Subject: Vision cart for our surgical robot

We need the vision cart that stands beside the patient in robot-assisted surgery. It makes light for the endoscope, processes the left and right camera pictures, drives the camera's focus, records, carries speech between surgeon and team, and shows the picture on a touchscreen. We expect to take 250 a year.

One person must move it between theatres with no more than 200 N of push and lock it with one foot. Ready to travel, it may be 950 mm wide, 850 mm deep and 2.1 m high, and weigh 200 kg without gas bottles. It has to cross 10 mm door thresholds at 1 m/s. IEC 60601-1 applies: the cart must stand on a 10 degree slope, or against 150 N at 1.5 m height, in its worst working state.

Four places for equipment must bear 20 kg each, and storage for accessories 10 kg. It also carries two gas bottles, 110 mm across and 160 N together. Rack equipment is 19 inch. The screen has a VESA 100 pattern; allow 10 kg there, screen included. Staff in front and at either side must be able to turn it to face them, and it must stay put when touched with 10 N at an edge.

Supply is one 230 V wall socket, 1500 W at most. Two spare outlets should give our own devices 400 VA together. Our light guides have a 10 mm ferrule with a groove 14 mm behind the tip. The light must be adjustable, and an empty port must go dark within two seconds, even after a single fault.

Theatre staff change the lamp themselves, within ten minutes and without emptying the cart. Everything is wiped down daily with disinfectant, and liquids do get spilt.

The designer's answer:

**Tipping decides the layout**

The worst state is accessories pulled out and screen reaching forward, both fully loaded. With the castors trailing inward, the front wheels touch the floor 258 - 48 = 210 mm from the middle. I estimate the mass centre at 700 mm height; at 10 degrees it shifts 700 x tan 10° = 123 mm. That leaves 87 mm for everything that reaches forward. A 12 kg loaded drawer at 386 mm and 10 kg of screen at 476 mm move a 177 kg cart's centre by about 53 mm.

So weight goes low and to the rear. The 12 kg isolation transformer stands 140 mm behind the middle. The rear member of the base frame is solid steel, 45 x 40 x 720 mm: 10.2 kg where a tube would weigh 2.4. A shorter base would put less slab under the team's feet, but with the castors 40 mm further in, these 8 kg more aren't enough, as the check below shows.

**A wide slab under a narrow tower**

The tower is 586 x 530 mm, just enough for 19 inch equipment and its posts. The slab is 778 x 758 mm. Gas bottles behind the tower would block the rear door, so they stand at the right side. Their HDPE floor reaches 22 mm beyond their pockets and takes the knocks from door frames.

Fully laden, the cart can reach 161 + 80 + 10 + 6 + 16 = 273 kg. On three wheels that is 91 kg each, against castors rated at 150 kg. Wheels of 150 mm need about 273 x 9.81 x 0.03 = 80 N of push.

**One tread for four wheels**

Four separate pedals would mean walking round the cart and reaching past the bottles. I use central-locking castors. An 11 mm hexagon rod turns the cams of each pair, a link joins the rods, and one foot bar behind the slab works them all. People will stand on that bar, so each lever has a heel that lands under a frame tube and takes the load off the cams.

**Posts that do several jobs**

A welded tower would need straightening. Four extruded 6063 posts, bolted between a 10 mm aluminium plate and a folded steel top, give the rounded corner, screw ports, a thick pad for threads and a lip over the rail's edge. One section serves all four corners.

Rack rails are 2 mm steel. Shelves are 1.5 mm steel with 28 mm side flanges. With 100 N per side at mid-span, 10.2 N m on 218 mm³ gives 47 MPa. Accessories go in a drawer on slides rated at 25 kg. Their detents hold 36 N, and 12 kg on a 10 degree slope pulls 12 x 9.81 x sin 10° = 20 N.

**A screen that stays where it is put**

A height-adjusting spring arm reaches further and weighs more, both against the tipping balance. A level arm, 225 mm between axes, needs no spring to carry weight. Swing and pan each turn 180 degrees, so the screen can face the front or either side. Tilt is 15 degrees each way.

- Swing: 10 N at the far edge of the screen, 422 mm from the post, asks 4.2 N m. Disc springs press a plug on the spindle with 1100 N. At a friction of 0.25 on the plug and 0.2 on the acetal bush they give 1100 x (0.25 x 0.011 + 0.2 x 0.0125) = 5.8 N m.
- Pan: the same joint, asked for 10 x 0.197 = 2.0 N m.
- Tilt: 10 kg, 49 mm ahead of the axis, asks 4.8 N m, and a touch at the lower edge 1.4 more. Two friction rims, taken to bear 15 mm from the axis, give 2 x 1100 x 0.2 x 0.015 = 6.6 N m.

The post carries 98 N x 0.304 m = 30 N m. The steel pad under it is bolted through steel spacers in the plastic cap to an 8 mm backing plate, so these bolts clamp no plastic. The spindle, at most 37 MPa at its groove, is stainless steel in an acetal bush.

**Heat and high voltage in the light source**

A 300 W xenon lamp sits between two finned aluminium sinks that are also its terminals. At the intended 20 l/s, the air warms by 300 / (1.2 x 1005 x 0.02) = 12 K. A polycarbonate shroud holds the air to the fins and insulates the igniter's voltage.

Changing the lamp from above would mean pulling the whole unit out. Instead lamp, sinks and hot mirror form a module that drops on two screws into an empty bay below and plugs itself in when lifted. A slotted, earthed wall keeps hands from the ballast. The price is a bay that must be clear whenever the lamp is changed.

A vane on a servo dims the light: 135 degrees at 400 degrees a second takes 0.34 s. The servo gives 0.08 N m, and the vane's weight asks under 0.005. Two switches in the port feel the guide, each with its own leads, and the vane shuts as soon as either opens. If the vane isn't shut a second later, the board opens the ballast's enable loop and the lamp goes out. One switch alone could stick closed and leave the light on. The vane opens again only after both switches have opened, so a stuck one shows when the next guide goes in.

**One wall plug**

Mains passes a 6 A breaker, rated for 1380 VA, and then the isolation transformer. Lamp, supplies and recorder total about 610 W, or 760 at 80 % efficiency. The spare outlets have a 2 A breaker, 460 VA. Together that is 1220 VA at a power factor near 1, before the transformer's own losses.

A closed-roof cover shuts in the transformer and its wiring, and the shelves' raised rear lips hold most spills back from the cords behind. An aluminium block, glued into the top shelf's rear left corner with silicone, makes that shelf drain on the right, away from the power strip. The screen's three leads run through the hollow spindle and a channel in the arm.

**Processes for 250 carts**

Sheet parts are laser cut and folded. Rails and side panels, with their long rows of equal holes, are turret punched. The posts, the heat sinks and the camera shelf's lip are extrusions, as a constant section suits them. The arm's post, link and head are turned or milled. The slab's cover and the screen's back are vacuum formed, which asks for sloping sides and round edges. The drawer pull and cable hood are moulded for their thin walls and, on the pull, its snap barbs; I haven't costed their tools. Castors, slides, supplies, lamp, display and recorder are bought.

**Assembly and service**

Frame, castors and brake come first, then slab cover, bottom plate with posts, transformer, rails and top. Arm and screen follow, then the mains wiring under its cover. Shelves with their tested units slide in from the front, bottom up. Cords, rear door, side panels and bottle holder follow, and the lamp module goes in last. The rear door gives access to plugs, fuses and the lamp's mains switch.

**Check against the brief**

- Width: met, 831 mm of 950; 862 with a left wheel trailed outward.
- Depth: met, about 843 mm of 850 over the foot bar.
- Height: met, 1854 mm of 2100, about 1865 with the screen tilted.
- Mass: 161 kg estimated, to be weighed; loaded to every rating, the cart would pass 200 kg. Whether the limit covers that state is a question for the buyer.
- Slope and side push: to be tested. My estimate is about 13 degrees. With the castors 40 mm further in it would be 10.0 degrees, which is no real margin, and a 177 kg cart that just stands there tips on the level at 177 x 9.81 x 0.123 / 1.5 = 142 N, short of the 150 N asked for. The longer stance makes that 177 x 9.81 x 0.163 / 1.5 = 189 N.
- 10 mm threshold: to be tested. Lifting half the laden cart takes 13 J of the 137 J it has at 1 m/s.
- Strength of equipment places and storage: met by calculation for spread loads, except on the light shelf. The flanges' 47 MPa and the floor's 196 x 444 / (8 x 171) = 64 MPa stay under DC01's 140, and the slides bear 25 kg. The light shelf's cut-out floor is still to be worked out. A 31 mm slot stays open over the drawer front until its notch goes.
- Bottles: met; 110 mm fits the 115 mm pockets, and 160 N x 0.145 m = 23 N m puts only a few MPa on the 10 mm base plate.
- 19 inch, VESA 100 and ferrule: met, with 482.6 mm fronts, holes 100 mm apart and a catch 14 mm behind the stop.
- Screen facing three sides: met. Staying put under 10 N: to be tested; tilt with the full 10 kg has only 6 % in hand. On a 10 degree slope that load alone can ask 98 x 0.304 x sin 10° = 5.2 N m of the swing joint, so a touch may move the arm there; holding 9.4 N m needs stronger springs or a lock.
- 10 kg on the arm: to be tested; the spindle sees only 37 MPa, but the 4 mm pad under the post will flex more, and its stress has to be worked out.
- Push and foot lock: to be tested; I expect about 130 N on the bar.
- Supply: met by calculation, about 1220 VA with the spare outlets loaded. That leaves 160 for the transformer's losses under the breaker's 1380, itself below 1500 W. Spare outlets: met, 460 VA of 400.
- Adjustable light: met, from shut to full beam.
- Dark port within 2 s: shown for vane and switches only; each fault is still to be tried. The vane shuts in 0.34 s, and a stuck vane puts the lamp out after about a second. If one guide switch sticks closed, the other still shuts the vane. A board that hangs with the loop closed would leave the port lit; it needs a separate watchdog, which isn't in the model yet.
- Lamp change: to be tested; whatever stands in the bay below has to come out first. That bay is one of the four equipment places, so the buyer must choose: lift out one device, or keep it empty and have three.
- Wiping and spills: to be tested. The outer sheet is powder coated, but each side panel has 129 slots to clean. From an open rear left corner of the top shelf, liquid would fall close to the power strip, so that corner is closed. The ABS covers must be tried with the buyer's disinfectant, as some crack it.
- Pictures, focus, recording, speech and the electrical side of IEC 60601-1: not shown, to be tested.

The main weak spot is the short wheelbase. A 20 mm threshold stops the cart. With the castors 40 mm further in, I estimate that it could tip from 0.8 m/s if let go; as built, from about 0.8 x 210 / 170 = 1.0 m/s. That is only the speed asked for at 10 mm, so the manual, still to be written, must warn that higher sills are taken slowly. Whether there are any, the buyer has yet to say.

design.py (build123d, millimetres) builds the pieces and their assembly, and ends with product, the parts list, where each made piece names the folder of its shop programs. Its other words: bodies: what moves as one, the first standing still; joins: how the copies of a body hold; joints: a tree, each at 0 in the pose drawn; stops: copies that meet at the end of a range; loops: pins that close a linkage; rolls: how it runs on the floor; cables: drawn only; order: each copy with the way it comes from, and how far; show: about six seconds of the product at work; along: threaded on before the wire is fixed; carries: the load of its use; yearly: how many are made in a year; spec: the ratings, loads, sizes and flows of such a product; drives: what moves each axis; tools: tool points with their payload. Part 1 of 5:

FILE: design.py
"""Vision cart of a surgical robot: a 19 inch rack tower on four castors, with a touchscreen on a swing arm."""
import math
from functools import cache

from build123d import *


# Metric threads
PITCH = {3: 0.5, 4: 0.7, 5: 0.8, 6: 1.0, 8: 1.25, 12: 1.75}
CORE = {3: 2.5, 4: 3.3, 5: 4.2, 6: 5.0, 8: 6.8, 12: 10.2}
CLINCH = {3: 4.2, 4: 5.4, 5: 6.4}
BLIND = {3: 8, 4: 10}  # usual depths
CLEAR = {3: 3.4, 4: 4.5, 5: 5.5, 6: 6.6, 8: 9.0}
STUD_D, STUD_L, TAG_D, TAG_T = 4, 10, 9, 1.5  # each cover and panel round the mains has a flush earth stud
EDGE_BREAK = 0.3  # the chamfer on open cut edges of pieces that are too long to tumble; they are drawn square

# Rack faces to EIA-310
U, RACK_W, RACK_X, RACK_OPEN, RACK_SQUARE = 44.45, 482.6, 232.55, 450, 9.5
RACK_Z, RACK_UNITS, U_HOLES = 229.5, 28, (6.35, 22.225, 38.1)
RAIL_Y, RAIL_X, RAIL_T, RAIL_WEB_Y, RAIL_TOP = 256, 255, 2, 205, 1494


def rack(unit, hole):
    """Height of hole 0, 1 or 2 of a rack unit."""
    return RACK_Z + unit * U + U_HOLES[hole]


def four(x, y):
    return [(a * x, b * y) for a in (-1, 1) for b in (-1, 1)]


# Castors
CASTOR_X, CASTOR_Y, TRAIL, WHEEL_D, WHEEL_W = 297, 258, 48, 150, 50
CASTOR_TOP, CASTOR_PLATE, CASTOR_HOLES = 200, (105, 80, 4), four(40, 30)
CROWN_Z, RACE_Z, RACE_D, LEG_Y, LEG_T, BOSS_R, AXLE_D = 173, 186, 72, 30, 7, 24, 12
CASTORS = {"front left": (-1, -1, -90), "front right": (1, -1, -90), "rear left": (-1, 1, 53), "rear right": (1, 1, 127)}

# Central brake: a hexagon rod turns the cams of each pair of castors, a link joins the two rods, and the foot bar stands behind the slab
BRAKE_Z, BRAKE_SWING, ROD_FLATS, ROD_PLAY, ROD_L, ROD_WAY = 215, 30, 11, 0.2, 640, 14
STEM_D, STEM_TOP, CAM_D, CAM_L = 32, 226, 16, 24
LEVER_T, LEVER_W, LEVER_X, CRANK_R, GRUB_ANGLE, GRUB_R = 8, 22, 192, 42, 225, 15
CRANK_PIN = tuple(Vector(CRANK_R, 0).rotate(Axis.Z, BRAKE_SWING / 2 - 90))[:2]
FOOT_BAR_D, FOOT_BAR_T, FOOT_BAR_AT, BRAKE_LINK_T, BRAKE_LINK_H, LINK_PIN_D, LINK_PIN_L, LINK_EYE_D = 25, 2, (187, -44), 5, 16, 8, 6, 8.1
# The levers stop on the frame, past the cams' detents by the play of the hexagons; the skirt is notched over them
BRAKE_STOPS, HEEL_L, HEEL_TIP, SKIRT_NOTCH = (-2, BRAKE_SWING + 1), 62, 9, (20, 10)

# Base
BASE_W, BASE_D, BASE_R, BASE_EDGE, SKIRT_Z, DECK_Z, SHELL_T, SHELL_DRAFT = 778, 758, 36, 22, 185, 231, 4, 3
TUBE, TUBE_T, BAR_W, CROSS_L, PAD_GAP, LINK_X = 40, 3, 45, 720, 90, 217  # welded frame under the shell
TUBE_TOP = DECK_Z - SHELL_T
TUBE_Z = TUBE_TOP - TUBE / 2
INNER_Y = CASTOR_Y - (PAD_GAP + TUBE) / 2
CASTOR_PAD_T, INSERT_D, INSERT_HEAD, INSERT_THREAD, INSERT_X, INSERT_Y = 8, 16, 22, 18, 110, 240
INSERTS = four(INSERT_X, INNER_Y) + four(LINK_X, INSERT_Y)

# Tower
TOWER_X, TOWER_Y, TOWER_R, TOWER_TOP = 293, 265, 40, 1500
BOTTOM_T, TOP_T, BLOCK_T = 10, 2, 15
FLOOR_Z = DECK_Z + BOTTOM_T
BOTTOM_WINDOWS, TOP_WINDOW = {-100: (460, 130, 20)}, (280, 340, 20)
POST_Y, POST_LIP_X, POST_WALL, POST_PAD, POST_THREAD = 190, 242, 3, 8, 23
POST_L = TOWER_TOP - TOP_T - BLOCK_T - FLOOR_Z
POST_PORTS = [(284, 199), (263, 252)]  # screw ports
POST_SCREWS = [(a * x, b * y) for a, b in four(1, 1) for x, y in POST_PORTS]
PANEL_T, PANEL_RETURN, PANEL_GAP, PANEL_SCREW_Y, PANEL_SCREW_Z = 1.2, 15, 0.5, 140, (263, 663, 1063, 1463)
SLOT_L, SLOT_W, SLOT_COLUMN, SLOT_PITCH, SLOT_ROWS, SLOT_Z = 45, 7, 82, 25.8, 43, 253
BRACKET_T, BRACKET_W, BRACKET_X, BRACKET_JOG_Y = 2, 24, 274, 172
CAP_T, CAP_OVER, CAP_EDGE, CAP_SCREWS, CAP_THREAD, CAP_RELIEF, HEADER_Z = 20, 6, 5, four(110, 200), 12, 7, 1485
CAP_TOP = TOWER_TOP + CAP_T
CAP_POCKET, CAP_POCKET_DEPTH = (165, 175, 10), 15  # they keep the weight at the top low; the cap is solid under the arm
CAP_POCKETS = [(x, y) for x in (-180, 0, 180) for y in (-95, 95)][1:]
KICK_T, KICK_TOP, KICK_HOLES = 1.5, 329, (rack(0, 2), rack(1, 2))
FLANGE_W, FLANGE_STUD, PANEL_STUD, SHELF_STUD = 14, (180, 8), (-9, 60), (190, 120)

# Shelves and drawer
SHELF_T, SHELF_X, SHELF_BACK, SHELF_SIDE, SHELF_LIP, SHELF_LIP_X = 1.5, 222, 203, 28, 13, 200
SHELF_DAM, SHELF_DAM_AT = (30, 12, 12), (-205.3, 195.3)  # in the rear left corner of the recorder's shelf
EAR_HOLES = (-12.5, rack(3, 0) - rack(2, 1) - 12.5)
SHELF_Z = [z - EAR_HOLES[0] for z in (rack(2, 1), rack(6, 2), rack(20, 2))]
CAMERA_SHELF_Z, TIE_RISE, SLIDE_Z = 934, 15, 760
TIE_T, TIE_H, TIE_Y, TIE_SCREW_Y, TIE_HOLE_Y = 2, 26, 203, 224, 150  # side ties
TIE_Z = sorted([z + TIE_RISE for z in (*SHELF_Z, CAMERA_SHELF_Z)] + [SLIDE_Z])
RAIL_SCREW_Z = [280, 1440]
POST_HOLE_Z = sorted([*TIE_Z, *RAIL_SCREW_Z, *PANEL_SCREW_Z[1:-1]])
STAY_X, STAY_T, STAY_FEET, STAY_WEB, STAY_EDGE, STAY_HOLE_Z = 80, 2, (16, 44), 12, 7, 32  # gussets behind the units
LIP_Y, LIP_Z, LIP_H, LIP_D, LIP_L, LIP_CAP_T = -259.5, 940.5, 30, 28, 466, 8
LIP_SCREW_X, LIP_SCREW_Z, LIP_PORT, LIP_THREAD, LIP_BACK = (-180, 0, 180), 944, 22, 11, 4.5
SLIDE_T, SLIDE_H, SLIDE_L, SLIDE_Y, DRAWER_TRAVEL = 12.7, 45, 450, -252, 350
DRAWER_X, DRAWER_D, DRAWER_Z, DRAWER_H, DRAWER_T = SHELF_X - SLIDE_T, 440, 722, 80, 1.5
DRAWER_FRONT_Z, DRAWER_FRONT_T, DRAWER_NOTCH_X, DRAWER_SCREW_Y = (716, 807, 837), 2, 207, (-190, 110)
PULL_Z, PULL_FLANGE, PULL_BODY, PULL_DEPTH, PULL_WALL, PULL_LIP, PULL_BARB, DRAFT = 766, (142, 38), (132, 30), 22, 2.2, 6, 30, 1
PULL_ROOT, PULL_SEAT = PULL_WALL / 2, 1  # the pull's inside corners are round, and a chamfer in the drawer front takes the one under its flange
SHUT_OFF = 4  # degrees, where the halves of a mould shut on each other

# Rear
DOOR_X, DOOR_Z, DOOR_D, DOOR_T, DOOR_SWING, DOOR_STUD, EXIT_AT, EXIT_D = (-221, 236), (336, 1474), 15, 1.5, 110, (-200, 720), (-165, 800), 50
DOOR_VENT_X, DOOR_VENT_Z = (-168, -100), range(560, 665, 8)  # behind the lamp's fan
DOOR_VENTS = [(x, z) for x in DOOR_VENT_X for z in DOOR_VENT_Z]
HINGE_AT, HINGE_Z, HINGE_T, WING_HOLES = (-222.5, 277), (rack(4, 1) + U / 2, rack(26, 0) + U / 2), 3, [(20, -15), (20, 15)]
LATCH_AT, LATCH, LATCH_DEPTH, LATCH_SQUARE, TONGUE_L, TONGUE_T = (205, 900), (22, 22), DOOR_D + RAIL_T + 0.1, 8, 32, 3
# Two gas tanks stand at the right side, between the axles, in a floor on a wing of the bottom frame and in a collar on both right posts
TANK_AT, TANK_PITCH, TANK_D = (362, 143), 126, 115
TANKS = [(TANK_AT[0], TANK_AT[1] + s * TANK_PITCH / 2) for s in (-1, 1)]
COLLAR_Z, COLLAR_T, COLLAR_RIM, COLLAR_RAMP, COLLAR_FLANGE, COLLAR_DROPS, TRIM_T, TRIM_GRIP = FLOOR_Z + 400, 3, 10, 25, 46, (16, 36), 2, 6
TANK_SCREWS, TANK_THREAD = [(POST_PORTS[0][1], COLLAR_Z - drop) for drop in COLLAR_DROPS], 16
# The floor is their guard: it stands 10 beyond the collar and 22 beyond the tanks, and its ramps turn the cart off a door frame
GUARD_T, GUARD_RIM, GUARD_RAMPS, GUARD_Y, GUARD_GAP, GUARD_POCKET, GUARD_EDGE, WING_INSET = 25, 22.5, (30, 45), (-60, 305), 4, 20, 4, 4
GUARD_SCREWS, GUARD_SINK = [(335, -30), (312, TANK_AT[1]), (420, TANK_AT[1]), (350, 286)], (18, 12)
STRIP_Z, STRIP_SIZE, STRIP_X = (rack(16, 1), rack(24, 1)), (44, 44, 420), -222
STRIP_OUTLETS = [sum(STRIP_Z) / 2 + (k - 3.5) * 42 for k in range(8)]
STRIP_FOOT = (sum(STRIP_Z) - STRIP_SIZE[2]) / 2
# Mains compartment
MAINS_Z, INLET_X, BREAKER_X, FUSE_X, BONDING_X, CONSOLE_X = 282, -150, -100, -176, 155, 190
INLET_STUD = (-70, 258)
TRANSFORMER_AT, TRANSFORMER_D, TRANSFORMER_H = (0, 140), 210, 90
SCREEN_SUPPLY_AT, EARTH_AT, BOND_AT = (-146, 40), (-125, 205), [(-245, 110), (190, 120)]
MAINS_X, MAINS_Y, MAINS_H, MAINS_FOOT, MAINS_STUD, MAINS_WAY_D, MAINS_WAY_Y = (-189, 129), -14, 92, 16, (-150, 125), 16, (82.5, 155, 190)
MAINS_SCREWS = [(x, y) for x in (MAINS_X[0] - 9, MAINS_X[1] + 9) for y in (15, 225)]

# Arm
POST_AT, ARM_L = (-252, -172), 225
PAD_T, PAD_END, PAD_DROP, PAD_BOLTS = 4, (-154, -76), 31, [(-222, -235), (-172, -235), (-172, -98), (-271, -98)]
PAD_TOP, PAD_SCREWS, BACKING_T, WAY_D = CAP_TOP + PAD_T, [(-238, 10), (-165, 10)], 8, 20
SPACER_D = 16  # steel spacers take the pad's bolts through the cap
ARM_POST_D, ARM_POST_H, ARM_FLANGE_D, ARM_FLANGE_T, ARM_POST_SCREWS, ARM_POST_THREAD = 56, 78, 84, 10, four(16.25, 16.25), 14
HUB_D, HUB_H, LINK_W, LINK_H, LINK_BLEND, DUST_CAP_T = 45, 45.5, 25, 35, 8, 5
CHANNEL_W, CHANNEL_H, CHANNEL_END, LID_W, LID_T, LID_X, LID_SCREW_X, CHAMBER_D = 14, 22, 176, 20, 1.5, (14, 194), 186, 22
# The swing and pan joints are alike: a hollow spindle in a long bush, a drag plug in its groove and a stop pin at its lug
SPINDLE_D, SPINDLE_BORE, SPINDLE_GRIP, SPINDLE_PLAY, SPINDLE_PRESS, PIN_PRESS = 25, 15, 18, 0.1, 0.07, 0.03
SEAT_D, BUSH_L, BUSH_FLANGE_D, BUSH_FLANGE_T, BUSH_PRESS = 29, 30, 34, 1.5, 0.09
GROOVE_D, GROOVE_W, PLUG_D, PLUG_FLATS, PLUG_L, DRAG_DEPTH, DRAG_SCREW, DRAG_THREAD, DRAG_STACK = 22, 9, 10, 8, 5, 16, 12, 12.5, 2.5
STOP_D, STOP_L, STOP_DEPTH, SPINDLE_DEPTH, LUG_H = 10, 20, 36.5, 42, 11
DRAG_WAY, STOP_WAY, SWING, PAN = 0, 90, (-165, 15), (-5, 175)
ARM_Z = PAD_TOP + ARM_POST_H + BUSH_FLANGE_T
HEAD_Z = ARM_Z + HUB_H + BUSH_FLANGE_T
# Tilt head
HEAD_W, HEAD_R, HEAD_NOSE, TILT_Y, TILT_Z, TILT, TILT_STOP_R, TILT_PIN_D = 38, 20, 18, -30, 55.5, 15, 25, 6
TILT_AXLE_D, TILT_AXLE_L, TILT_SEAT_D, FRICTION_D, FRICTION_T, FRICTION_L = 10, 50, 14, 36, 2.5, 10  # the shoulder ends 1 inside the fork
FRICTION_RING, FRICTION_RELIEF = 28, 0.5  # each flange is sunk within this diameter, and bears on its rim alone
FORK_T, FORK_H, EAR_T, EAR_TAB, SPRING_T, SPRING_RISE = 3, 44, 4, 20, 1, 0.2  # two disc springs rim to rim, each pressed 0.35 flatter
FORK_X, VESA, VESA_PLATE = HEAD_W / 2 + FRICTION_T + EAR_T, four(50, 50), 118  # VESA MIS-D 100
EAR_X = (EAR_T / 2 - FORK_X, FORK_X - EAR_T / 2)

# Screen, about the middle of its window
SCREEN_W, SCREEN_TOP, SCREEN_LOW, SCREEN_BOW, SCREEN_REACH, SCREEN_EDGE = 394, 144, -131, 12, 70, 3
BEZEL_T, WINDOW, WINDOW_BEVEL, KEYS_Z, KEYS, KEYS_T, KEY_PITCH = 21, (308, 229), 3, -126, (140, 13), 0.8, 22
LCD, LCD_Y, CHASSIS, CHASSIS_T, CHASSIS_SCREWS = (326.5, 253.5, 12), 5, (358, 256), 2, four(172, 100)  # a 15.0 inch module, active area 304.1 x 228.1
KEY_LEAD_Z = -130  # the keypad's lead passes under the module
GASKET_T, GASKET_GAP = 1.5, 1  # foam round the window, squeezed by a third
BACK_T, BACK_Y, BULGE, BULGE_Z, BULGE_DRAFT, BACK_SCREWS = 3, 42, (270, 210), 18, 30, four(188, 120)
HOOD_W, HOOD_D, HOOD_H, HOOD_Z, HOOD_WALL, HOOD_SCREWS, HOOD_WAY = 82, 58, 82, 66, 3, [(-28, 88), (28, 88)], (0, 88)
HOOD_SOCKET_Z, ROUND_HOLE, HOOD_NOTCH_H = 100, 12.2, HOOD_WAY[1] + 15 - HOOD_Z
CONTROLLER_Z, CONTROLLER_HOLES = 10, four(32, 55)

# Cases of the units: width, depth and height of the tray, about the foot of its front wall
TRAY_T, TRAY_SIDE, COVER_T, FOOT_D, FOOT_H, FACE_T = 1.5, 17, 1, 20, 7, 3
FOCUS, INTERCOM, CAMERA, LIGHT = (432, 240, 78), (432, 180, 38), (286, 300, 95), (412, 352, 114)
INLET, ROCKER, MULTIPOLE, BREAKER, BUTTON = (31, 27.5), (13, 19), (20, 22), (22, 30), (13, 13)  # panel cut-outs
FUSE_SIDE = 5.5  # an inlet's fuse drawer lies beside its socket
SUPPLY, SUPPLY_HOLES = (82, 99, 30), [(0, -27.5), (0, 27.5)]
BOARD, BOARD_T, BOARD_HOLES, STANDOFF_L, STANDOFF_D = (90, 60), 1.6, four(40, 25), 8, 4.2
CASE_INLET, CASE_SUPPLY, CASE_EARTH, CASE_BOARD, CASE_LINK = (-100, 21), (-95, -112), (-60, -22), (20, 80), (-40, 21)
BOARD_PLUGS = {"supply": (-38, 0), "console": (-18, 23), "load": (-24, -22), "panel": (-10, -22), "sensor": (26, -22)}
PLUG_PITCH, SUPPLY_PINS = 8, 3.96  # each board takes its 12 V by a JST VH plug, which fits no other header
# Focus controller
FOCUS_Z, FOCUS_MID, FOCUS_FACE_H, FOCUS_HOLES = 843, 39, 88, (rack(13, 2), rack(15, 1))
FOCUS_SOCKET, FOCUS_BUTTONS, FOCUS_SCREWS = (-129, 40), [(-13, 40), (13, 40)], [(13, 11), (13, 72)]
FOCUS_LAMPS, BUTTON_TRAVEL = [(-13, 58), (13, 58), (139, 40), (139, 32)], 2
LIP_BLOCK, LIP_BLOCK_SCREWS, LIP_BLOCK_RISE = (18, 12, 12), [(-210, 73.5), (210, 73.5)], 3
# Intercom
INTERCOM_HOLES, INTERCOM_MID, INTERCOM_FACE_H = (rack(27, 0), rack(27, 2)), 19, 43.7
INTERCOM_Z = rack(27, 1) - INTERCOM_MID
FASCIA, FASCIA_T, CHEEK_W, CHEEK_T, FASCIA_FIELD = (444, 42), 14, 13, 18, (-109, 196, 28, 4)
FASCIA_SCREWS, FASCIA_THREAD, VOLUME_AT, INTERCOM_ROCKER = [(x, INTERCOM_MID) for x in (-211, 0, 100, 211)], 9, (23, 15), (183, 19)
KNOB_D, KNOB_L, KNOB_HOLE, KNOB_BORE, KNOB_Y, KNOB_SCREW, SPEAKER_AT, SPEAKER_HOLES = 22, 20, 6.1, 17.5, 9, 14, (130, 80), [(-21, -21), (21, 21)]
MICROPHONE_AT, MICROPHONE_D = (-170, 30), 12  # it listens through the floor, far from the loudspeaker
# Camera control units
CAMERA_Y, CAMERA_BEZEL, CAMERA_EDGE, CAMERA_FIELD, BEZEL_SCREWS = -240, (290, 96, 12), 1.5, (-9, 48, 226, 54, 2), [(x, 48 + z) for x, z in four(132, 35)]
CAMERA_KEYS = [(x, 59) for x in (2, 36, 53, 70, 87)] + [(x, 35) for x in (2, 19, 53, 70, 87)]
CAMERA_KEY, KEY_MAT, KEY_MAT_AT = (10, 8), (106, 44, 1.2), (44.5, 47)
CAMERA_KNOBS, CAMERA_KNOB_D, POT_LUGS = [(-82, 57), (-82, 35), (-53, 35), (-24, 35)], 12, [(0, -4.8), (0, 4.8)]
CAMERA_ROCKER, CAMERA_PLUG_AT = (-108, 37), (122, 50)
SWITCH_BOARD, SWITCH_BOARD_AT, SWITCH_BOARD_HOLES, SWITCH_BOARD_PLUG, TACT_H = (196, 68), (4, 47), four(90, 29) + [(14, -29), (14, 29)], (-40, 22), 5
VIDEO_BOARD, VIDEO_AT, VIDEO_HOLES, VIDEO_OUTS = (150, 240), (45, 176), four(68, 80), [(-12, 22), (18, 22), (48, 22)]
SWITCH_STANDOFF_L, POT_BODY, BNC_D, BNC_NECK, BNC_STUDS = 12, (11.35, 9.5, 10), 9.6, 12.7, 11  # BNC to IEC 61169-8
CAMERA_PITCH, CAMERA_STAY_X = CAMERA[2] + COVER_T + FOOT_H, (-130, 130)
# Light source
LIGHT_Y, LIGHT_MID, LIGHT_BEZEL, LIGHT_BOW, LIGHT_SCREWS = -222, 57.5, (416, 116, 40), 1090, four(190, 35)
LIGHT_FACE, LIGHT_EDGE, LIGHT_BAND, FIELD_DEPTH, PORT_FIELD_R, KEY_FIELD = 49, 8, 18, 6, 40, (-19, 42, 33)
LIGHT_POCKET, LAMP_KEY, LAMP_KEY_AT = (18, 254, 84, 18), (30, 12), (-20, 5)
PORT_X, PORT_D, PORT_SEAT, PORT_SHANK, PORT_BORE, PORT_NOSE_R, PORT_SCREWS = -136, 56, 23, 44, 10.1, 13, [(-17.5, 0), (17.5, 0)]
LENS, BEAM_D, PORT_EYE_D, PORT_STOP, PORT_LEAD_IN, PORT_CATCH, PLUNGER_L = (25.4, 8), 23, 7, 27, 1.5, 41, 9  # inside the port
PORT_SENSE, SENSE_TURNS, SENSE_WAYS, SENSE_WAY_D = 30, (0, 60), [(0, -19), (16.45, -9.5)], 3  # the guide's two switches and the ways of their leads
# The lamp module comes out downward into the empty bay, on two screws; sizes are from the beam's axis and the top of the tray's floor
HATCH_AT, HATCH_WAY, HATCH, HATCH_T, HATCH_SCREWS = (14, 124), (132, 188), (158, 196), 4.5, [(-59.5, 184), (87.5, 60)]
LAMP_Y, LAMP_D, LAMP_GAP, LAMP_SEAT, CATHODE_L, ANODE_L = 115, 33, 18, 15, 44, 70
SINK_W, SINK_FOOT, SINK_RING, SINK_LUG, SINK_SLIT, SINK_STEP, SINK_SCREW, SINK_THREAD, CUT_OUT_DROP, CUT_OUT_THREAD = 84, 44, 21, 7.5, 5, 26, (32.5, 7.5), 12, 26, 7
FINS, FIN_T, FIN_PITCH, FIN_START = 13, 1.5, 11, -70  # on each side
SINK_FEET = {CATHODE_L: [20], -ANODE_L: [-15, -55]}
DUCT_W, DUCT_H, DUCT_T, DUCT_Y, DUCT_HOLES = SINK_W + 4, 100, 2, (216.5, 349), [(x, y) for x in (-54, 54) for y in (244, 320)]
CARRIER, CARRIER_HOLES, CARRIER_WEB = (DUCT_W - 6, 184, LIGHT_MID - SINK_FOOT - TRAY_T - DUCT_T), [(x, y) for x in (-25, 25) for y in (135, 200)], 6
CARRIER_FEET = [(0, LAMP_Y - math.copysign(LAMP_GAP / 2, length) - z) for length, feet_z in SINK_FEET.items() for z in feet_z]
SHROUD_GAP, CUT_OUT_LEAD, FAN_LEAD = 24, (209, LIGHT_MID - TRAY_T - CUT_OUT_DROP), (340, LIGHT_MID)
LAMP_LEAD_Z, LAMP_LEAD_SLOT = LIGHT_MID - TRAY_T + 18, (16, 8)
# A hot mirror stands ahead of the lamp, turned so that the infrared falls on the cathode's sink and not into the arc
MIRROR, MIRROR_Y, MIRROR_TURN, MIRROR_WAY, MIRROR_PROUD, MIRROR_SCREWS = (40, 3.3), 46, 8, 36, 0.2, [(0, -23.5), (0, 23.5)]
HOLDER_D, HOLDER_T, HOLDER_STEM, HOLDER_FEET = 48, CARRIER[2], 24, (-7, 7)
LAMP_PLUG_AT, LAMP_PLUG, LAMP_PLUG_NOSE, LAMP_PLUG_HOLES = (64, 177), (20, 36, 22), (14, 28, 10), [(0, -12), (0, 12)]
SOCKET_BACK, SOCKET_TOP, SOCKET_SCREW_Z, SOCKET_FOOT, SOCKET_LEAD_Z = 18, 46, 38, 35, 67
# A wall shuts the lamp's bay off from the ballast and the mains wiring; sizes are from the middle of the tray
BAY_X, BAY_Y, BAY_H, BAY_FOOT, BAY_WAY = -26, (12, 223.5), LIGHT[2] - 2 * TRAY_T, 16, 25
BAY_FEET, BAY_VENTS = ((BAY_Y[0], 150), (-68, -36)), [(y, z) for y in (50, 117) for z in range(16, 97, 8)]
BAY_SCREWS = [(BAY_X - 9.5, BAY_FEET[0][0] + 12), (BAY_X - 9.5, BAY_FEET[0][1] - 12), (sum(BAY_FEET[1]) / 2, BAY_Y[1] + 8)]
# The attenuator is a vane on a servo, between mirror and lens; two PEEK spacers keep its heat from the horn
VANE_X, VANE_R, VANE_T, VANE_SHUT, VANE_END, VANE_SWING, HORN_Z, HORN_HOLES = -100, 53, 1, 25, 125, 135, 14, [(-7, 0), (7, 0)]
SERVO, SERVO_AT, SERVO_HOLES, VANE_SPACER, LIGHT_BOARD_AT = (13, 30), (0, -7), [(0, -26), (0, 12)], 4, (8, 75)
FAN_T, FAN_HOLES = 38, four(35.75, 35.75)
BALLAST, BALLAST_AT, BALLAST_HOLES = (130, 200, 72), (105, 150), four(55, 90)
LIGHT_INLET, LIGHT_ROCKER, INTERLOCK_AT, LIGHT_FEET = (-45, 36), (-45, 78), (20, 102), 14
LIGHT_VENTS = [(y, z) for y in range(70, 251, 60) for z in range(28, 93, 8)]
# Recorder
RECORDER, RECORDER_FOOT, RECORDER_INLET, RECORDER_VIDEO = (216, 359, 88), 20, (-45, 40), (-5, 40)
UNIT_BACK = LIGHT_Y + LIGHT[1]

UP, DOWN, FRONT, BACK, RIGHT, LEFT = Rot(), Rot(180, 0, 0), Rot(90, 0, 0), Rot(90, 180, 0), Rot(0, 90, 0), Rot(0, -90, 0)
STANDS, HANGS = (Align.CENTER, Align.CENTER, Align.MIN), (Align.CENTER, Align.CENTER, Align.MAX)
CUT = Mode.SUBTRACT


def level(z):
    return Plane.XY.offset(z)


def front(y):
    """Plane of x and z that faces -y."""
    return Plane.XZ.offset(-y)


def side(x):
    """Plane of y and z that faces +x."""
    return Plane.YZ.offset(x)


def about(centre, points):
    return [(centre[0] + u, centre[1] + v) for u, v in points]


def on_level(z, points, way=UP):
    return [Pos(x, y, z) * way for x, y in points]


def on_front(y, points, way=FRONT):
    return [Pos(x, y, z) * way for x, z in points]


def on_sides(x, points):
    """Places on the faces at -x and x, looking outward; a negative x looks inward."""
    return [Pos(s * x, y, z) * way for s, way in ((-1, LEFT), (1, RIGHT)) for y, z in points]


def discs(plane, d, points=((0, 0),)):
    with BuildSketch(plane) as sketch:
        with Locations(*points):
            Circle(d / 2)
    return sketch.sketch


def panes(plane, w, h, r=0, points=((0, 0),)):
    with BuildSketch(plane) as sketch:
        with Locations(*points):
            if not r:
                Rectangle(w, h)
            elif 2 * r < min(w, h):
                RectangleRounded(w, h, r)
            else:
                SlotOverall(max(w, h), min(w, h), rotation=90 * (h > w))
    return sketch.sketch


def outline(plane, corners):
    """A polygon; a third number rounds that corner."""
    flat = [c[:2] for c in corners]
    area = sum(a[0] * b[1] - a[1] * b[0] for a, b in zip(flat, flat[1:] + flat[:1]))
    with BuildSketch(plane) as sketch:
        Polygon(*(flat if area > 0 else flat[::-1]), align=None)
        for u, v, *radius in corners:
            if radius:
                fillet(sketch.vertices().sort_by_distance((u, v, 0))[0], radius[0])
    return sketch.sketch


def folded(plane, path, t):
    """Section of a sheet t thick that lies left of path, bent square at an inner radius of t."""
    near = [Vector(p) for p in path]
    ways = [(b - a).normalized() for a, b in zip(near, near[1:])]
    lefts = [Vector(-w.Y, w.X) * t for w in ways]
    far = [p + shift for p, shift in zip(near, [lefts[0], *(a + b for a, b in zip(lefts, lefts[1:])), lefts[-1]])]
    turns = [None, *(a.cross(b).Z > 0 for a, b in zip(ways, ways[1:])), None]
    corners = lambda points, outer: [(p.X, p.Y) if turn is None else (p.X, p.Y, t * (1 + (turn == outer))) for p, turn in zip(points, turns)]
    return outline(plane, corners(near, True) + corners(far, False)[::-1])


@cache
def tapped(d, depth):
    """A blind thread that runs down from z = 0, and the three pitches of core hole under it."""
    with BuildPart() as hole:
        Cylinder(d / 2, depth, align=HANGS)
        Cylinder(CORE[d] / 2, depth + 3 * PITCH[d], align=HANGS)
    return hole.part


# ---------------------------------------------------------------- base
def slab(inset, below=0):
    """The outside of the base shell, or with an inset the room in it; its skirt may run on below."""
    inward = inset - below * math.tan(math.radians(SHELL_DRAFT))
    with BuildPart() as part:
        extrude(panes(level(-below), BASE_W - 2 * inward, BASE_D - 2 * inward, BASE_R - inward), DECK_Z - SKIRT_Z - inset + below, taper=SHELL_DRAFT)
        fillet(part.edges().group_by(Axis.Z)[-1], BASE_EDGE - inset)
    return part.part


def shell_holes():
    """For the inserts, the transformer's bolt, and a key to reach the screws of the screen's supply."""
    return INSERTS + [TRANSFORMER_AT] + about(SCREEN_SUPPLY_AT, SUPPLY_HOLES)


def skirt_notches():
    return panes(level(0), SKIRT_NOTCH[0], 5 * SHELL_T, 0, [(s * LEVER_X, (BASE_D - SHELL_T) / 2) for s in (-1, 1)])


def make_base_shell():
    with BuildPart() as part:
        add(slab(0))  # the skirt leans 3 degrees
        add(slab(SHELL_T), mode=CUT)
        extrude(discs(level(DECK_Z - SKIRT_Z), INSERT_HEAD + 1, shell_holes()), -SHELL_T, mode=CUT)
        extrude(skirt_notches(), SKIRT_NOTCH[1], mode=CUT)
    return part.part


def frame_tube(length, holes=()):
    with BuildPart() as part:
        with BuildSketch(Plane.YZ):
            RectangleRounded(TUBE, TUBE, 1.5 * TUBE_T)
            RectangleRounded(TUBE - 2 * TUBE_T, TUBE - 2 * TUBE_T, TUBE_T / 2, mode=CUT)
        extrude(amount=length / 2, both=True)
        for x in holes:
            with Locations((x, 0)):
                Hole(INSERT_D / 2, TUBE)
    return part.part


def make_outer_tube():
    return frame_tube(CROSS_L)


def make_rear_bar():
    with BuildPart() as part:
        extrude(panes(side(0), BAR_W, TUBE), CROSS_L / 2, both=True)
    return part.part


def make_inner_tube():
    return frame_tube(CROSS_L, (-INSERT_X, INSERT_X))


def make_side_tube():
    return frame_tube(2 * INNER_Y - TUBE)


def make_gusset_tube():
    with BuildPart() as part:
        add(frame_tube(PAD_GAP, (INSERT_Y - CASTOR_Y,)))
        extrude(discs(front(0), ROD_WAY, [(0, BRAKE_Z - TUBE_Z)]), TUBE, both=True, mode=CUT)
    return part.part


def make_castor_pad():
    with BuildPart() as part:
        extrude(panes(level(0), 2 * (CASTOR_X - LINK_X) - TUBE, PAD_GAP, 3), CASTOR_PAD_T)
        extrude(discs(level(0), 8, CASTOR_HOLES), CASTOR_PAD_T, mode=CUT)
        extrude(discs(level(0), STEM_D + 1), CASTOR_PAD_T, mode=CUT)
    return part.part


def make_tower_insert():
    r, head = INSERT_D / 2 - 0.1, INSERT_HEAD / 2
    with BuildPart() as part:
        revolve(outline(Plane.XZ, [(0, -TUBE), (r - 0.5, -TUBE), (r, 0.5 - TUBE), (r, 0), (head, 0), (head, SHELL_T - 0.5), (head - 0.5, SHELL_T), (0, SHELL_T)]))
        with Locations((0, 0, SHELL_T)):
            add(tapped(8, INSERT_THREAD), mode=CUT)
    return part.part


def rod_section(plane, play=0):
    """One flat faces the set screws."""
    return hexagon(plane, ROD_FLATS + play, GRUB_ANGLE % 60 - 30)


def make_brake_rod():
    with BuildPart() as part:
        extrude(hexagon(side(0), ROD_FLATS), ROD_L / 2, both=True)
    return part.part


def grub_place():
    return Rot(GRUB_ANGLE - 90, 0, 0) * Pos(0, 0, GRUB_R)


def heel():
    """Trodden down, it lies flat under the inner tube, and the rod lands in the gusset tube beside the lever: a person on the bar doesn't load the cams."""
    down, under = BRAKE_STOPS[1], TUBE_Z - TUBE / 2 - BRAKE_Z
    y, z, _ = Vector(CRANK_PIN).rotate(Axis.Z, -down)
    corners = [(-HEEL_L, under, 2), (-HEEL_L, under - HEEL_TIP, 4), (y, z - LEVER_W / 2), (0, 0), (y - LEVER_W / 2, under, 6)]
    return outline(Plane.XY, corners).rotate(Axis.Z, down)


def lever(*ends):
    """About the brake rod: a hub with a lobe for its set screw, and a limb to each end in turn."""
    with BuildPart() as part:
        with BuildSketch(side(0)):
            for start, end in zip([(0, 0), *ends], ends):
                SlotCenterPoint((Vector(start) + Vector(end)) / 2, end, LEVER_W)
            Rectangle(GRUB_R, 14, rotation=GRUB_ANGLE, align=(Align.MIN, Align.CENTER))
            if FOOT_BAR_AT in ends:
                add(discs(Plane.XY, FOOT_BAR_D + 7, [FOOT_BAR_AT]))
                add(heel())
            add(rod_section(Plane.XY, ROD_PLAY), mode=CUT)
            add(discs(Plane.XY, 6, [CRANK_PIN]), mode=CUT)
        extrude(amount=LEVER_T / 2, both=True)
        with Locations(grub_place()):
            Cylinder(2.5, GRUB_R - ROD_FLATS / 2, align=HANGS, mode=CUT)
    return part.part


def make_brake_lever():
    return lever(CRANK_PIN, FOOT_BAR_AT)


def make_brake_crank():
    return lever(CRANK_PIN)


def make_foot_bar():
    with BuildPart() as part:
        with BuildSketch(side(0)):
            Circle(FOOT_BAR_D / 2)
            Circle(FOOT_BAR_D / 2 - FOOT_BAR_T, mode=CUT)
        extrude(amount=LEVER_X - LEVER_T / 2, both=True)
    return part.part


def make_brake_link():
    with BuildPart() as part:
        extrude(panes(side(0), 2 * CASTOR_Y + BRAKE_LINK_H, BRAKE_LINK_H, BRAKE_LINK_H / 2), BRAKE_LINK_T / 2, both=True)
        extrude(discs(side(0), LINK_EYE_D, [(-CASTOR_Y, 0), (CASTOR_Y, 0)]), BRAKE_LINK_T, both=True, mode=CUT)
    return part.part


# ---------------------------------------------------------------- tower
def ramp(rim, angle, end):
    """Two corners of an edge that runs so far outside the tanks: where it turns in by the angle round the nearer tank, and where it reaches y = end."""
    r, way = TANK_D / 2 + rim, math.copysign(1, end - TANK_AT[1])
    x, y = TANK_AT[0] + r, TANK_AT[1] + way * (TANK_PITCH / 2 + r * math.tan(math.radians(angle / 2)))
    return (x, y, r), (x - abs(end - y) * math.tan(math.radians(angle)), end)


def guard_edge(inset):
    """From the front to the rear."""
    (shoulder, nose), (hip, tail) = (ramp(GUARD_RIM - inset, angle, y) for angle, y in zip(GUARD_RAMPS, (GUARD_Y[0] + inset, GUARD_Y[1] - inset)))
    return [(*nose, 20 - inset), shoulder, hip, (*tail, 20 - inset)]


def make_bottom_frame():
    edge, root = guard_edge(WING_INSET), TOWER_X - TOWER_R
    with BuildPart() as part:
        extrude(panes(level(0), 2 * TOWER_X, 2 * TOWER_Y, TOWER_R), BOTTOM_T)
        extrude(outline(level(0), [(root, edge[0][1]), *edge, (TOWER_X + GUARD_GAP, edge[-1][1], 10), (root, TOWER_Y)]), BOTTOM_T)  # the wing
        for d, points in ((CLEAR[8], INSERTS), (8, [TRANSFORMER_AT]), (6, [EARTH_AT, *BOND_AT, *GUARD_SCREWS]), (5, four(BRACKET_X, PANEL_SCREW_Y) + MAINS_SCREWS)):
            extrude(discs(level(0), d, points), BOTTOM_T, mode=CUT)
        for y, size in BOTTOM_WINDOWS.items():
            extrude(panes(level(0), *size, [(0, y)]), BOTTOM_T, mode=CUT)
        for size, points in ((6, POST_SCREWS), (3, about(SCREEN_SUPPLY_AT, SUPPLY_HOLES))):
            with Locations(*on_level(0, points, DOWN)):
                CounterSinkHole(CLEAR[size] / 2, 1.12 * size, BOTTOM_T, 90)
    return part.part


def post_outline(plane):
    """The rear right corner of the tower; its lip hides the edge of the rack rail."""
    corner = (TOWER_X, TOWER_Y, TOWER_R)
    return outline(plane, [(RAIL_X, POST_Y, 1), (TOWER_X, POST_Y, 1), corner, (POST_LIP_X, TOWER_Y, 1), (POST_LIP_X, RAIL_Y + 1, 1),
                           (POST_LIP_X + POST_WALL, RAIL_Y + 1, 1), (POST_LIP_X + POST_WALL, TOWER_Y - POST_WALL, 1), (RAIL_X, TOWER_Y - POST_WALL, 1)])


def post_section():
    inner, pad = RAIL_X + POST_WALL, RAIL_X + POST_PAD
    with BuildSketch() as room:
        add(outline(Plane.XY, [(inner, POST_Y + POST_WALL, 2), (TOWER_X - POST_WALL, POST_Y + POST_WALL), (TOWER_X - POST_WALL, TOWER_Y - POST_WALL), (inner, TOWER_Y - POST_WALL)]))
        add(panes(Plane.XY, 2 * (TOWER_X - POST_WALL), 2 * (TOWER_Y - POST_WALL), TOWER_R - POST_WALL), mode=Mode.INTERSECT)
        add(outline(Plane.XY, [(RAIL_X, TIE_SCREW_Y - 14), (pad, TIE_SCREW_Y - 6), (pad, TIE_SCREW_Y + 6), (RAIL_X, TIE_SCREW_Y + 14)]), mode=CUT)
        for (x, y), (dx, dy) in zip(POST_PORTS, ((6, -6), (-6, 6))):
            add(panes(Plane.XY, 23, 23, 5.5, [(x + dx, y + dy)]), mode=CUT)
    with BuildSketch() as section:
        add(post_outline(Plane.XY))
        add(room.sketch, mode=CUT)
        add(discs(Plane.XY, CORE[6], POST_PORTS), mode=CUT)
    return section.sketch


def make_corner_post_a():
    with BuildPart() as part:
        extrude(post_section(), POST_L)
        extrude(discs(level(0), 6, POST_PORTS), POST_THREAD, mode=CUT)
        extrude(discs(level(POST_L), 6, POST_PORTS), -POST_THREAD, mode=CUT)
        extrude(discs(side(RAIL_X), 6, [(TIE_SCREW_Y, z - FLOOR_Z) for z in POST_HOLE_Z]), POST_PAD, mode=CUT)
    return part.part


def make_corner_post_b():
    return mirror(make_corner_post_a(), Plane.YZ)


def make_tank_post():
    """The rear right post also carries the tank collar, in threads that cross its screw port."""
    with BuildPart() as part:
        add(make_corner_post_a())
        extrude(discs(side(TOWER_X), 6, about((0, -FLOOR_Z), TANK_SCREWS)), -TANK_THREAD, mode=CUT)
    return part.part


def make_front_tank_post():
    return mirror(make_tank_post(), Plane.YZ)


def make_corner_block():
    with BuildPart() as part:
        extrude(outline(level(0), [(RAIL_X, POST_Y, 1), (TOWER_X, POST_Y, 1), (TOWER_X, TOWER_Y, TOWER_R), (POST_LIP_X, TOWER_Y, 1), (POST_LIP_X, RAIL_Y + 1, 1), (RAIL_X, RAIL_Y + 1, 2)]), BLOCK_T)
        extrude(discs(level(0), CLEAR[6], POST_PORTS), BLOCK_T, mode=CUT)
    return part.part


def make_rack_rail_a():
    squares = [rack(u, k) for u in range(RACK_UNITS) for k in range(3)][1:] + [HEADER_Z]
    with BuildPart() as part:
        extrude(folded(level(0), [(RAIL_X, RAIL_WEB_Y), (RAIL_X, RAIL_Y), (RACK_OPEN / 2, RAIL_Y)], RAIL_T), RAIL_TOP - FLOOR_Z)
        extrude(panes(front(RAIL_Y), RACK_SQUARE, RACK_SQUARE, 0, [(RACK_X, z - FLOOR_Z) for z in squares]), RAIL_T, mode=CUT)
        extrude(discs(side(RAIL_X), CLEAR[6], [(TIE_SCREW_Y, z - FLOOR_Z) for z in POST_HOLE_Z]), -RAIL_T, mode=CUT)
    return part.part


def make_rack_rail_b():
    return mirror(make_rack_rail_a(), Plane.YZ)


def make_side_tie():
    foot, end = RAIL_X - RAIL_T, TIE_SCREW_Y + 12
    with BuildPart() as part:
        extrude(folded(level(0), [(foot, -end), (foot, -TIE_Y), (SHELF_X + TIE_T, -TIE_Y), (SHELF_X + TIE_T, TIE_Y), (foot, TIE_Y), (foot, end)], TIE_T), TIE_H / 2, both=True)
        extrude(discs(side(foot), CLEAR[6], [(-TIE_SCREW_Y, 0), (TIE_SCREW_Y, 0)]), -TIE_T, mode=CUT)
        extrude(discs(side(SHELF_X), CLEAR[4], [(-TIE_HOLE_Y, 0), (TIE_HOLE_Y, 0)]), TIE_T, mode=CUT)
    return part.part


def make_top_frame():
    x, y, top = TOWER_X - PANEL_T, RAIL_Y + TOP_T, TOWER_TOP
    header, skirt = HEADER_Z - top - 9, PANEL_SCREW_Z[-1] - top - 10
    with BuildPart() as part:
        with BuildSketch():
            RectangleRounded(2 * TOWER_X, 2 * TOWER_Y, TOWER_R)
            add(panes(Plane.XY, RACK_W + 4, 40, 0, [(0, -y - 13), (0, y + 13)]), mode=CUT)
            add(panes(Plane.XY, 40, 2 * POST_Y, 0, [(-x - 13, 0), (x + 13, 0)]), mode=CUT)
        extrude(amount=-TOP_T)
        extrude(folded(side(0), [(y, header), (y, 0), (-y, 0), (-y, header)], TOP_T), RACK_W / 2, both=True)
        extrude(folded(front(0), [(x, skirt), (x, 0), (-x, 0), (-x, skirt)], TOP_T), POST_Y - 3, both=True)
        for d, points in ((CLEAR[6], POST_SCREWS), (CLEAR[5], CAP_SCREWS), (CLEAR[8], PAD_BOLTS), (WAY_D, [POST_AT])):
            extrude(discs(level(0), d, points), -TOP_T, mode=CUT)
        extrude(panes(level(0), *TOP_WINDOW), -TOP_T, mode=CUT)
        extrude(discs(front(0), CLEAR[6], [(-RACK_X, HEADER_Z - top), (RACK_X, HEADER_Z - top)]), y, both=True, mode=CUT)
        extrude(discs(side(0), CLINCH[5], [(s * PANEL_SCREW_Y, PANEL_SCREW_Z[-1] - top) for s in (-1, 1)]), x, both=True, mode=CUT)
    return part.part


def make_cap():
    with BuildPart() as part:
        extrude(panes(level(0), 2 * (TOWER_X + CAP_OVER), 2 * (TOWER_Y + CAP_OVER), TOWER_R + CAP_OVER), CAP_T)
        fillet(part.edges().group_by(Axis.Z)[-1], CAP_EDGE)
        extrude(discs(level(0), 12, POST_SCREWS), CAP_RELIEF, mode=CUT)
        extrude(panes(level(0), *CAP_POCKET, CAP_POCKETS), CAP_POCKET_DEPTH, mode=CUT)
        extrude(discs(level(0), SPACER_D + 0.5, PAD_BOLTS), CAP_T, mode=CUT)
        extrude(discs(level(0), ARM_POST_D + 2, [POST_AT]), CAP_T, mode=CUT)
        with Locations(*on_level(0, CAP_SCREWS, DOWN)):
            add(tapped(5, CAP_THREAD), mode=CUT)
        with Locations(*on_front(-TOWER_Y - CAP_OVER, PAD_SCREWS)):
            add(tapped(4, BLIND[4]), mode=CUT)
    return part.part


def make_side_panel():
    y, low, high = POST_Y - PANEL_GAP, PANEL_GAP, PAD_TOP - PAD_DROP - PANEL_GAP - FLOOR_Z
    slots = [(column * SLOT_COLUMN, SLOT_Z - FLOOR_Z + row * SLOT_PITCH) for column in (-1, 0, 1) for row in range(SLOT_ROWS)]
    with BuildPart() as part:
        extrude(folded(level(low), [(-PANEL_RETURN, -y), (0, -y), (0, y), (-PANEL_RETURN, y)], PANEL_T), high - low)
        extrude(panes(side(0), SLOT_L, SLOT_W, SLOT_W / 2, slots), -PANEL_T, mode=CUT)
        extrude(discs(side(0), CLEAR[5], [(s * PANEL_SCREW_Y, z - FLOOR_Z) for s in (-1, 1) for z in PANEL_SCREW_Z]), -PANEL_T, mode=CUT)
        extrude(discs(front(y), STUD_D, [PANEL_STUD]), PANEL_T, mode=CUT)
    return part.part


def make_panel_bracket():
    x, z = TOWER_X - PANEL_T - BRACKET_X, PANEL_SCREW_Z[0] - FLOOR_Z
    with BuildPart() as part:
        extrude(folded(front(0), [(-10, 0), (x, 0), (x, z + 10)], BRACKET_T), BRACKET_W / 2, both=True)
        extrude(discs(level(0), CLEAR[5]), BRACKET_T, mode=CUT)
        extrude(discs(side(x), CLINCH[5], [(0, z)]), -BRACKET_T, mode=CUT)
    return part.part

def make_side_bracket():
    """Reaches from a rack rail round the post to a screw in the middle of a side panel."""
    foot, tab = RAIL_X - RAIL_T - BRACKET_T, TOWER_X - PANEL_T - BRACKET_T
    with BuildPart() as part:
        extrude(folded(level(0), [(foot, TIE_SCREW_Y + 12), (foot, BRACKET_JOG_Y), (tab, BRACKET_JOG_Y), (tab, PANEL_SCREW_Y - 12)], BRACKET_T), BRACKET_W / 2, both=True)
        extrude(discs(side(foot), CLEAR[6], [(TIE_SCREW_Y, 0)]), BRACKET_T, mode=CUT)
        extrude(discs(side(tab), CLINCH[5], [(PANEL_SCREW_Y, 0)]), BRACKET_T, mode=CUT)
    return part.part


def rack_holes(heights, origin=0):
    return [(s * RACK_X, z - origin) for s in (-1, 1) for z in heights]


def foot_panel(h, flange):
    with BuildPart() as part:
        extrude(outline(front(0), [(-RACK_W / 2, 0.5, 2), (RACK_W / 2, 0.5, 2), (RACK_W / 2, h - 5, 2), (-RACK_W / 2, h - 5, 2)]), KICK_T)
        extrude(folded(side(0), flange, KICK_T), SHELF_X, both=True)
        extrude(discs(front(0), CLEAR[6], rack_holes(KICK_HOLES, FLOOR_Z)), KICK_T, mode=CUT)
    return part.part


def make_kick_panel():
    h = KICK_TOP - FLOOR_Z
    with BuildPart() as part:
        add(foot_panel(h, [(FLANGE_W, h), (-KICK_T, h), (-KICK_T, h - 10)]))
        extrude(discs(level(h), STUD_D, [FLANGE_STUD]), -KICK_T, mode=CUT)
    return part.part


def make_inlet_panel():
    """Its flange is a roof over the inlet, and the mains cover laps over it."""
    z = MAINS_Z - FLOOR_Z
    with BuildPart() as part:
        add(foot_panel(MAINS_H, [(0, MAINS_H - 10), (0, MAINS_H), (-DOOR_D, MAINS_H)]))
        extrude(discs(front(0), ROUND_HOLE, [(-FUSE_X, z)]), KICK_T, mode=CUT)
        extrude(panes(front(0), *INLET, 0, [(-INLET_X - FUSE_SIDE, z)]), KICK_T, mode=CUT)
        extrude(panes(front(0), *BREAKER, 0, [(-BREAKER_X, z)]), KICK_T, mode=CUT)
        extrude(discs(front(0), CLEAR[6], [(-BONDING_X, z)]), KICK_T, mode=CUT)
        extrude(panes(front(0), *MULTIPOLE, 0, [(-CONSOLE_X, z)]), KICK_T, mode=CUT)
        extrude(discs(front(0), STUD_D, [(-INLET_STUD[0], INLET_STUD[1] - FLOOR_Z)]), KICK_T, mode=CUT)
    return part.part


def make_mains_cover():
    """Shuts in all single-insulated mains wiring of the tower. Its roof has no opening, and a finger passes none of its vents."""
    (left, right), t, h, z = MAINS_X, COVER_T, MAINS_H, MAINS_Z - FLOOR_Z
    hat = [(left - MAINS_FOOT, 0), (left, 0), (left, h), (right, h), (right, 0), (right + MAINS_FOOT, 0)]
    vents = lambda centres: [(u, v) for u in centres for v in range(20, 77, 8)]
    with BuildPart() as part:
        extrude(folded(front(MAINS_Y + 2 * t), hat, t), MAINS_Y + 2 * t + 0.5 - RAIL_Y)
        extrude(folded(side(left + 2 * t), [(MAINS_Y, 0.5), (MAINS_Y, h), (RAIL_Y + DOOR_D + t, h)], t), right - left - 4 * t)
        extrude(panes(front(MAINS_Y), 50, 3, 1.5, vents((-60, 0, 60))), t, mode=CUT)
        extrude(panes(side(right), 50, 3, 1.5, vents((55, 115, 175))), t, mode=CUT)
        extrude(discs(side(left), MAINS_WAY_D, [(y, z) for y in MAINS_WAY_Y]), -t, mode=CUT)
        extrude(discs(level(0), CLEAR[5], MAINS_SCREWS), t, mode=CUT)
        extrude(discs(level(h), STUD_D, [MAINS_STUD]), t, mode=CUT)
    return part.part


def wing_holes():
    return [hole for z in HINGE_Z for hole in about((HINGE_AT[0], z), WING_HOLES)]


def make_rear_door():
    """A pan that shuts against the right rack rail; behind it lie the units' switches, fuses and plugs."""
    (left, right), (low, high), d, t = DOOR_X, DOOR_Z, DOOR_D, DOOR_T
    with BuildPart() as part:
        extrude(folded(level(low + 3 * t), [(right, 0), (right, d), (left, d), (left, 0)], t), high - low - 6 * t)
        extrude(folded(side(left + 3 * t), [(0, low), (d, low), (d, high), (0, high)], t), right - left - 6 * t)
        for size, points in ((CLINCH[5], wing_holes()), (STUD_D, [DOOR_STUD]), (EXIT_D, [EXIT_AT])):  # the exit passes a moulded IEC plug beside a cord, for the two spare outlets
            extrude(discs(front(d), size, points), t, mode=CUT)
        extrude(panes(front(d), *LATCH, 0, [LATCH_AT]), t, mode=CUT)
        extrude(panes(front(d), 60, 5, 2.5, DOOR_VENTS), t, mode=CUT)
    return part.part


def make_tank_floor():
    inner = TOWER_X + GUARD_GAP
    with BuildPart() as part:
        extrude(outline(level(0), [(inner, GUARD_Y[0], 8), *guard_edge(0), (inner, GUARD_Y[1], 8)]), GUARD_T)
        fillet(part.edges().group_by(Axis.Z)[-1], GUARD_EDGE)
        extrude(discs(level(GUARD_T), TANK_D, TANKS), -GUARD_POCKET, mode=CUT)
        with Locations(*on_level(GUARD_T, GUARD_SCREWS)):
            CounterBoreHole(CLEAR[6] / 2, GUARD_SINK[0] / 2, GUARD_SINK[1], GUARD_T)
    return part.part


def collar_outline(z, grow=0):
    """It tapers to the front post, and so braces its flange from one post to the other."""
    shoulder, nose = ramp(COLLAR_RIM + grow, COLLAR_RAMP, -TANK_SCREWS[0][0] - 12)
    (x, _, r), root = shoulder, TOWER_X + 2 * COLLAR_T - 2 * abs(grow)
    return outline(level(z), [(root, nose[1]), nose, shoulder, (x, TANKS[1][1] + r, r), (root, TANKS[1][1] + r, 20)])


def make_tank_collar():
    y, t = TANK_SCREWS[0][0] + 12, COLLAR_T
    with BuildPart() as part:
        extrude(collar_outline(0), -t)
        extrude(folded(front(-y), [(TOWER_X + 3 * t, 0), (TOWER_X, 0), (TOWER_X, -COLLAR_FLANGE)], t), -y - TOWER_Y + TOWER_R)
        fillet(part.edges().filter_by(Axis.X).group_by(Axis.Z)[0], 8)
        extrude(discs(level(0), TANK_D, TANKS), -t, mode=CUT)
        extrude(discs(side(TOWER_X), CLEAR[6], [(s * u, z - COLLAR_Z) for s in (-1, 1) for u, z in TANK_SCREWS]), t, mode=CUT)
    return part.part


# ---------------------------------------------------------------- shelves and drawer
def shelf_pan(start, nuts):
    """Floor, side flanges and a raised rear lip, with the top face at z = 0. What is spilt leaves by the corners, beside the mains cover."""
    lip = [(0, -SHELF_T), (SHELF_BACK, -SHELF_T), (SHELF_BACK, SHELF_LIP)]
    with BuildPart() as part:
        extrude(folded(front(start), [(-SHELF_X, SHELF_SIDE), (-SHELF_X, -SHELF_T), (SHELF_X, -SHELF_T), (SHELF_X, SHELF_SIDE)], SHELF_T), start - SHELF_BACK + 5)
        extrude(folded(side(0), lip, SHELF_T), SHELF_LIP_X, both=True)
        extrude(discs(side(0), CLINCH[4], [(y, TIE_RISE) for y in nuts]), SHELF_X, both=True, mode=CUT)
    return part.part


def stay_feet(xs, back):
    return [(x, back + y) for x in xs for y in STAY_FEET]


def make_shelf():
    start, face = 3 - RAIL_Y, -RAIL_Y - SHELF_T
    with BuildPart() as ear:
        extrude(folded(level(2.5), [(SHELF_X - SHELF_T, start + 2), (SHELF_X - SHELF_T, face), (RACK_W / 2, face)], SHELF_T), SHELF_SIDE - 2.5)
        extrude(outline(front(-RAIL_Y), [(SHELF_X + 4, 5), (SHELF_X + 4, EAR_HOLES[0] - 6, 2), (RACK_W / 2, EAR_HOLES[0] - 6, 2), (RACK_W / 2, 5)]), SHELF_T)
        extrude(discs(front(-RAIL_Y), CLEAR[6], [(RACK_X, z) for z in EAR_HOLES]), SHELF_T, mode=CUT)
    with BuildPart() as part:
        add(shelf_pan(start, [TIE_HOLE_Y]))
        extrude(folded(side(0), [(0, 0), (face, 0), (face, -SHELF_LIP)], SHELF_T), SHELF_LIP_X, both=True)
        add(ear.part)
        mirror(ear.part, Plane.YZ)
        extrude(discs(level(0), CLINCH[3], stay_feet((-STAY_X, STAY_X), UNIT_BACK)), -SHELF_T, mode=CUT)
        extrude(discs(level(0), STUD_D, [SHELF_STUD]), -SHELF_T, mode=CUT)
    return part.part


def make_shelf_dam():
    """Makes the recorder's shelf drain on the right, away from the power strip. The silicone that holds it fills its chamfers and the gaps beside it."""
    with BuildPart() as part:
        Box(*SHELF_DAM, align=STANDS)
        chamfer(part.edges().group_by(Axis.Z)[0], SHELF_T)
    return part.part


def make_light_shelf():
    with BuildPart() as part:
        add(make_shelf())
        extrude(panes(level(0), HATCH[0] + 4, HATCH[1] + 4, 8, about((PORT_X, LIGHT_Y), [HATCH_AT])), -SHELF_T, mode=CUT)  # for the lamp module
    return part.part


def make_camera_shelf():
    z = LIP_SCREW_Z - CAMERA_SHELF_Z
    with BuildPart() as part:
        add(shelf_pan(3 - RAIL_Y, [-TIE_HOLE_Y, TIE_HOLE_Y]))
        extrude(folded(side(0), [(LIP_Y, z + 7), (LIP_Y, -SHELF_T), (0, -SHELF_T)], SHELF_T), SHELF_LIP_X, both=True)
        extrude(discs(front(LIP_Y), CLEAR[4], [(x, z) for x in LIP_SCREW_X]), -SHELF_T, mode=CUT)
        extrude(discs(level(0), CLINCH[3], stay_feet(CAMERA_STAY_X, CAMERA_Y + CAMERA[1])), -SHELF_T, mode=CUT)
    return part.part


def lip_outline(grow=0.0, back=0.0):
    """A D that is flat toward the shelf."""
    r = LIP_H / 2 + grow
    with BuildSketch(Plane.YZ) as sketch:
        with Locations((LIP_H / 2 - LIP_D, 0)):
            Circle(r)
            Rectangle(LIP_D, 2 * r, align=(Align.MIN, Align.CENTER))
        with Locations((-back, 0)):
            Rectangle(LIP_D, 4 * r, align=(Align.MIN, Align.CENTER), mode=CUT)
        fillet(sketch.vertices().group_by(Axis.X)[-1], 1)
    return sketch.sketch


def lip_section():
    with BuildSketch(Plane.YZ) as sketch:
        add(Plane.YZ.to_local_coords(lip_outline()))
        add(Plane.YZ.to_local_coords(lip_outline(-2.5, LIP_BACK)), mode=CUT)
        add(panes(Plane.XY, 9, 8, 2, [(-LIP_PORT - 0.5, 0)]))
    return sketch.sketch


def make_shelf_lip():
    with BuildPart() as part:
        extrude(lip_section(), LIP_L / 2, both=True)
        with Locations(*on_sides(LIP_L / 2, [(-LIP_PORT, 0)])):
            add(tapped(3, LIP_THREAD), mode=CUT)
        extrude(discs(front(0), 4, [(x, LIP_SCREW_Z - LIP_Z) for x in LIP_SCREW_X]), LIP_BACK, mode=CUT)
    return part.part


def make_lip_cap():
    with BuildPart() as part:
        extrude(lip_outline(1), LIP_CAP_T)
        with Locations(Pos(LIP_CAP_T, -LIP_PORT, 0) * RIGHT):
            CounterSinkHole(CLEAR[3] / 2, 1.12 * 3, LIP_CAP_T, 90)
    return part.part


def stay(heights):
    """A web with a tab on the back of the unit and a foot on the shelf."""
    t, top, end = STAY_T, max(heights) + STAY_EDGE, STAY_FEET[1] + STAY_EDGE
    angle = [(-STAY_EDGE, 0), (STAY_WEB, 0), (STAY_WEB, 4 * t)]
    with BuildPart() as part:
        extrude(outline(side(STAY_WEB), [(2 * t, 2 * t), (end, 2 * t), (end, 16, 4), (16, top, 4), (2 * t, top)]), -t)
        extrude(folded(level(3 * t), angle, t), top - 3 * t)
        extrude(folded(front(3 * t), angle, t), 3 * t - end)
        extrude(discs(front(0), CLEAR[3], [(0, z) for z in heights]), -t, mode=CUT)
        extrude(discs(level(0), CLEAR[3], stay_feet([0], 0)), t, mode=CUT)
    return part.part


def make_unit_stay():
    return stay([STAY_HOLE_Z])


def make_stack_stay():
    return stay([STAY_HOLE_Z, STAY_HOLE_Z + CAMERA_PITCH])
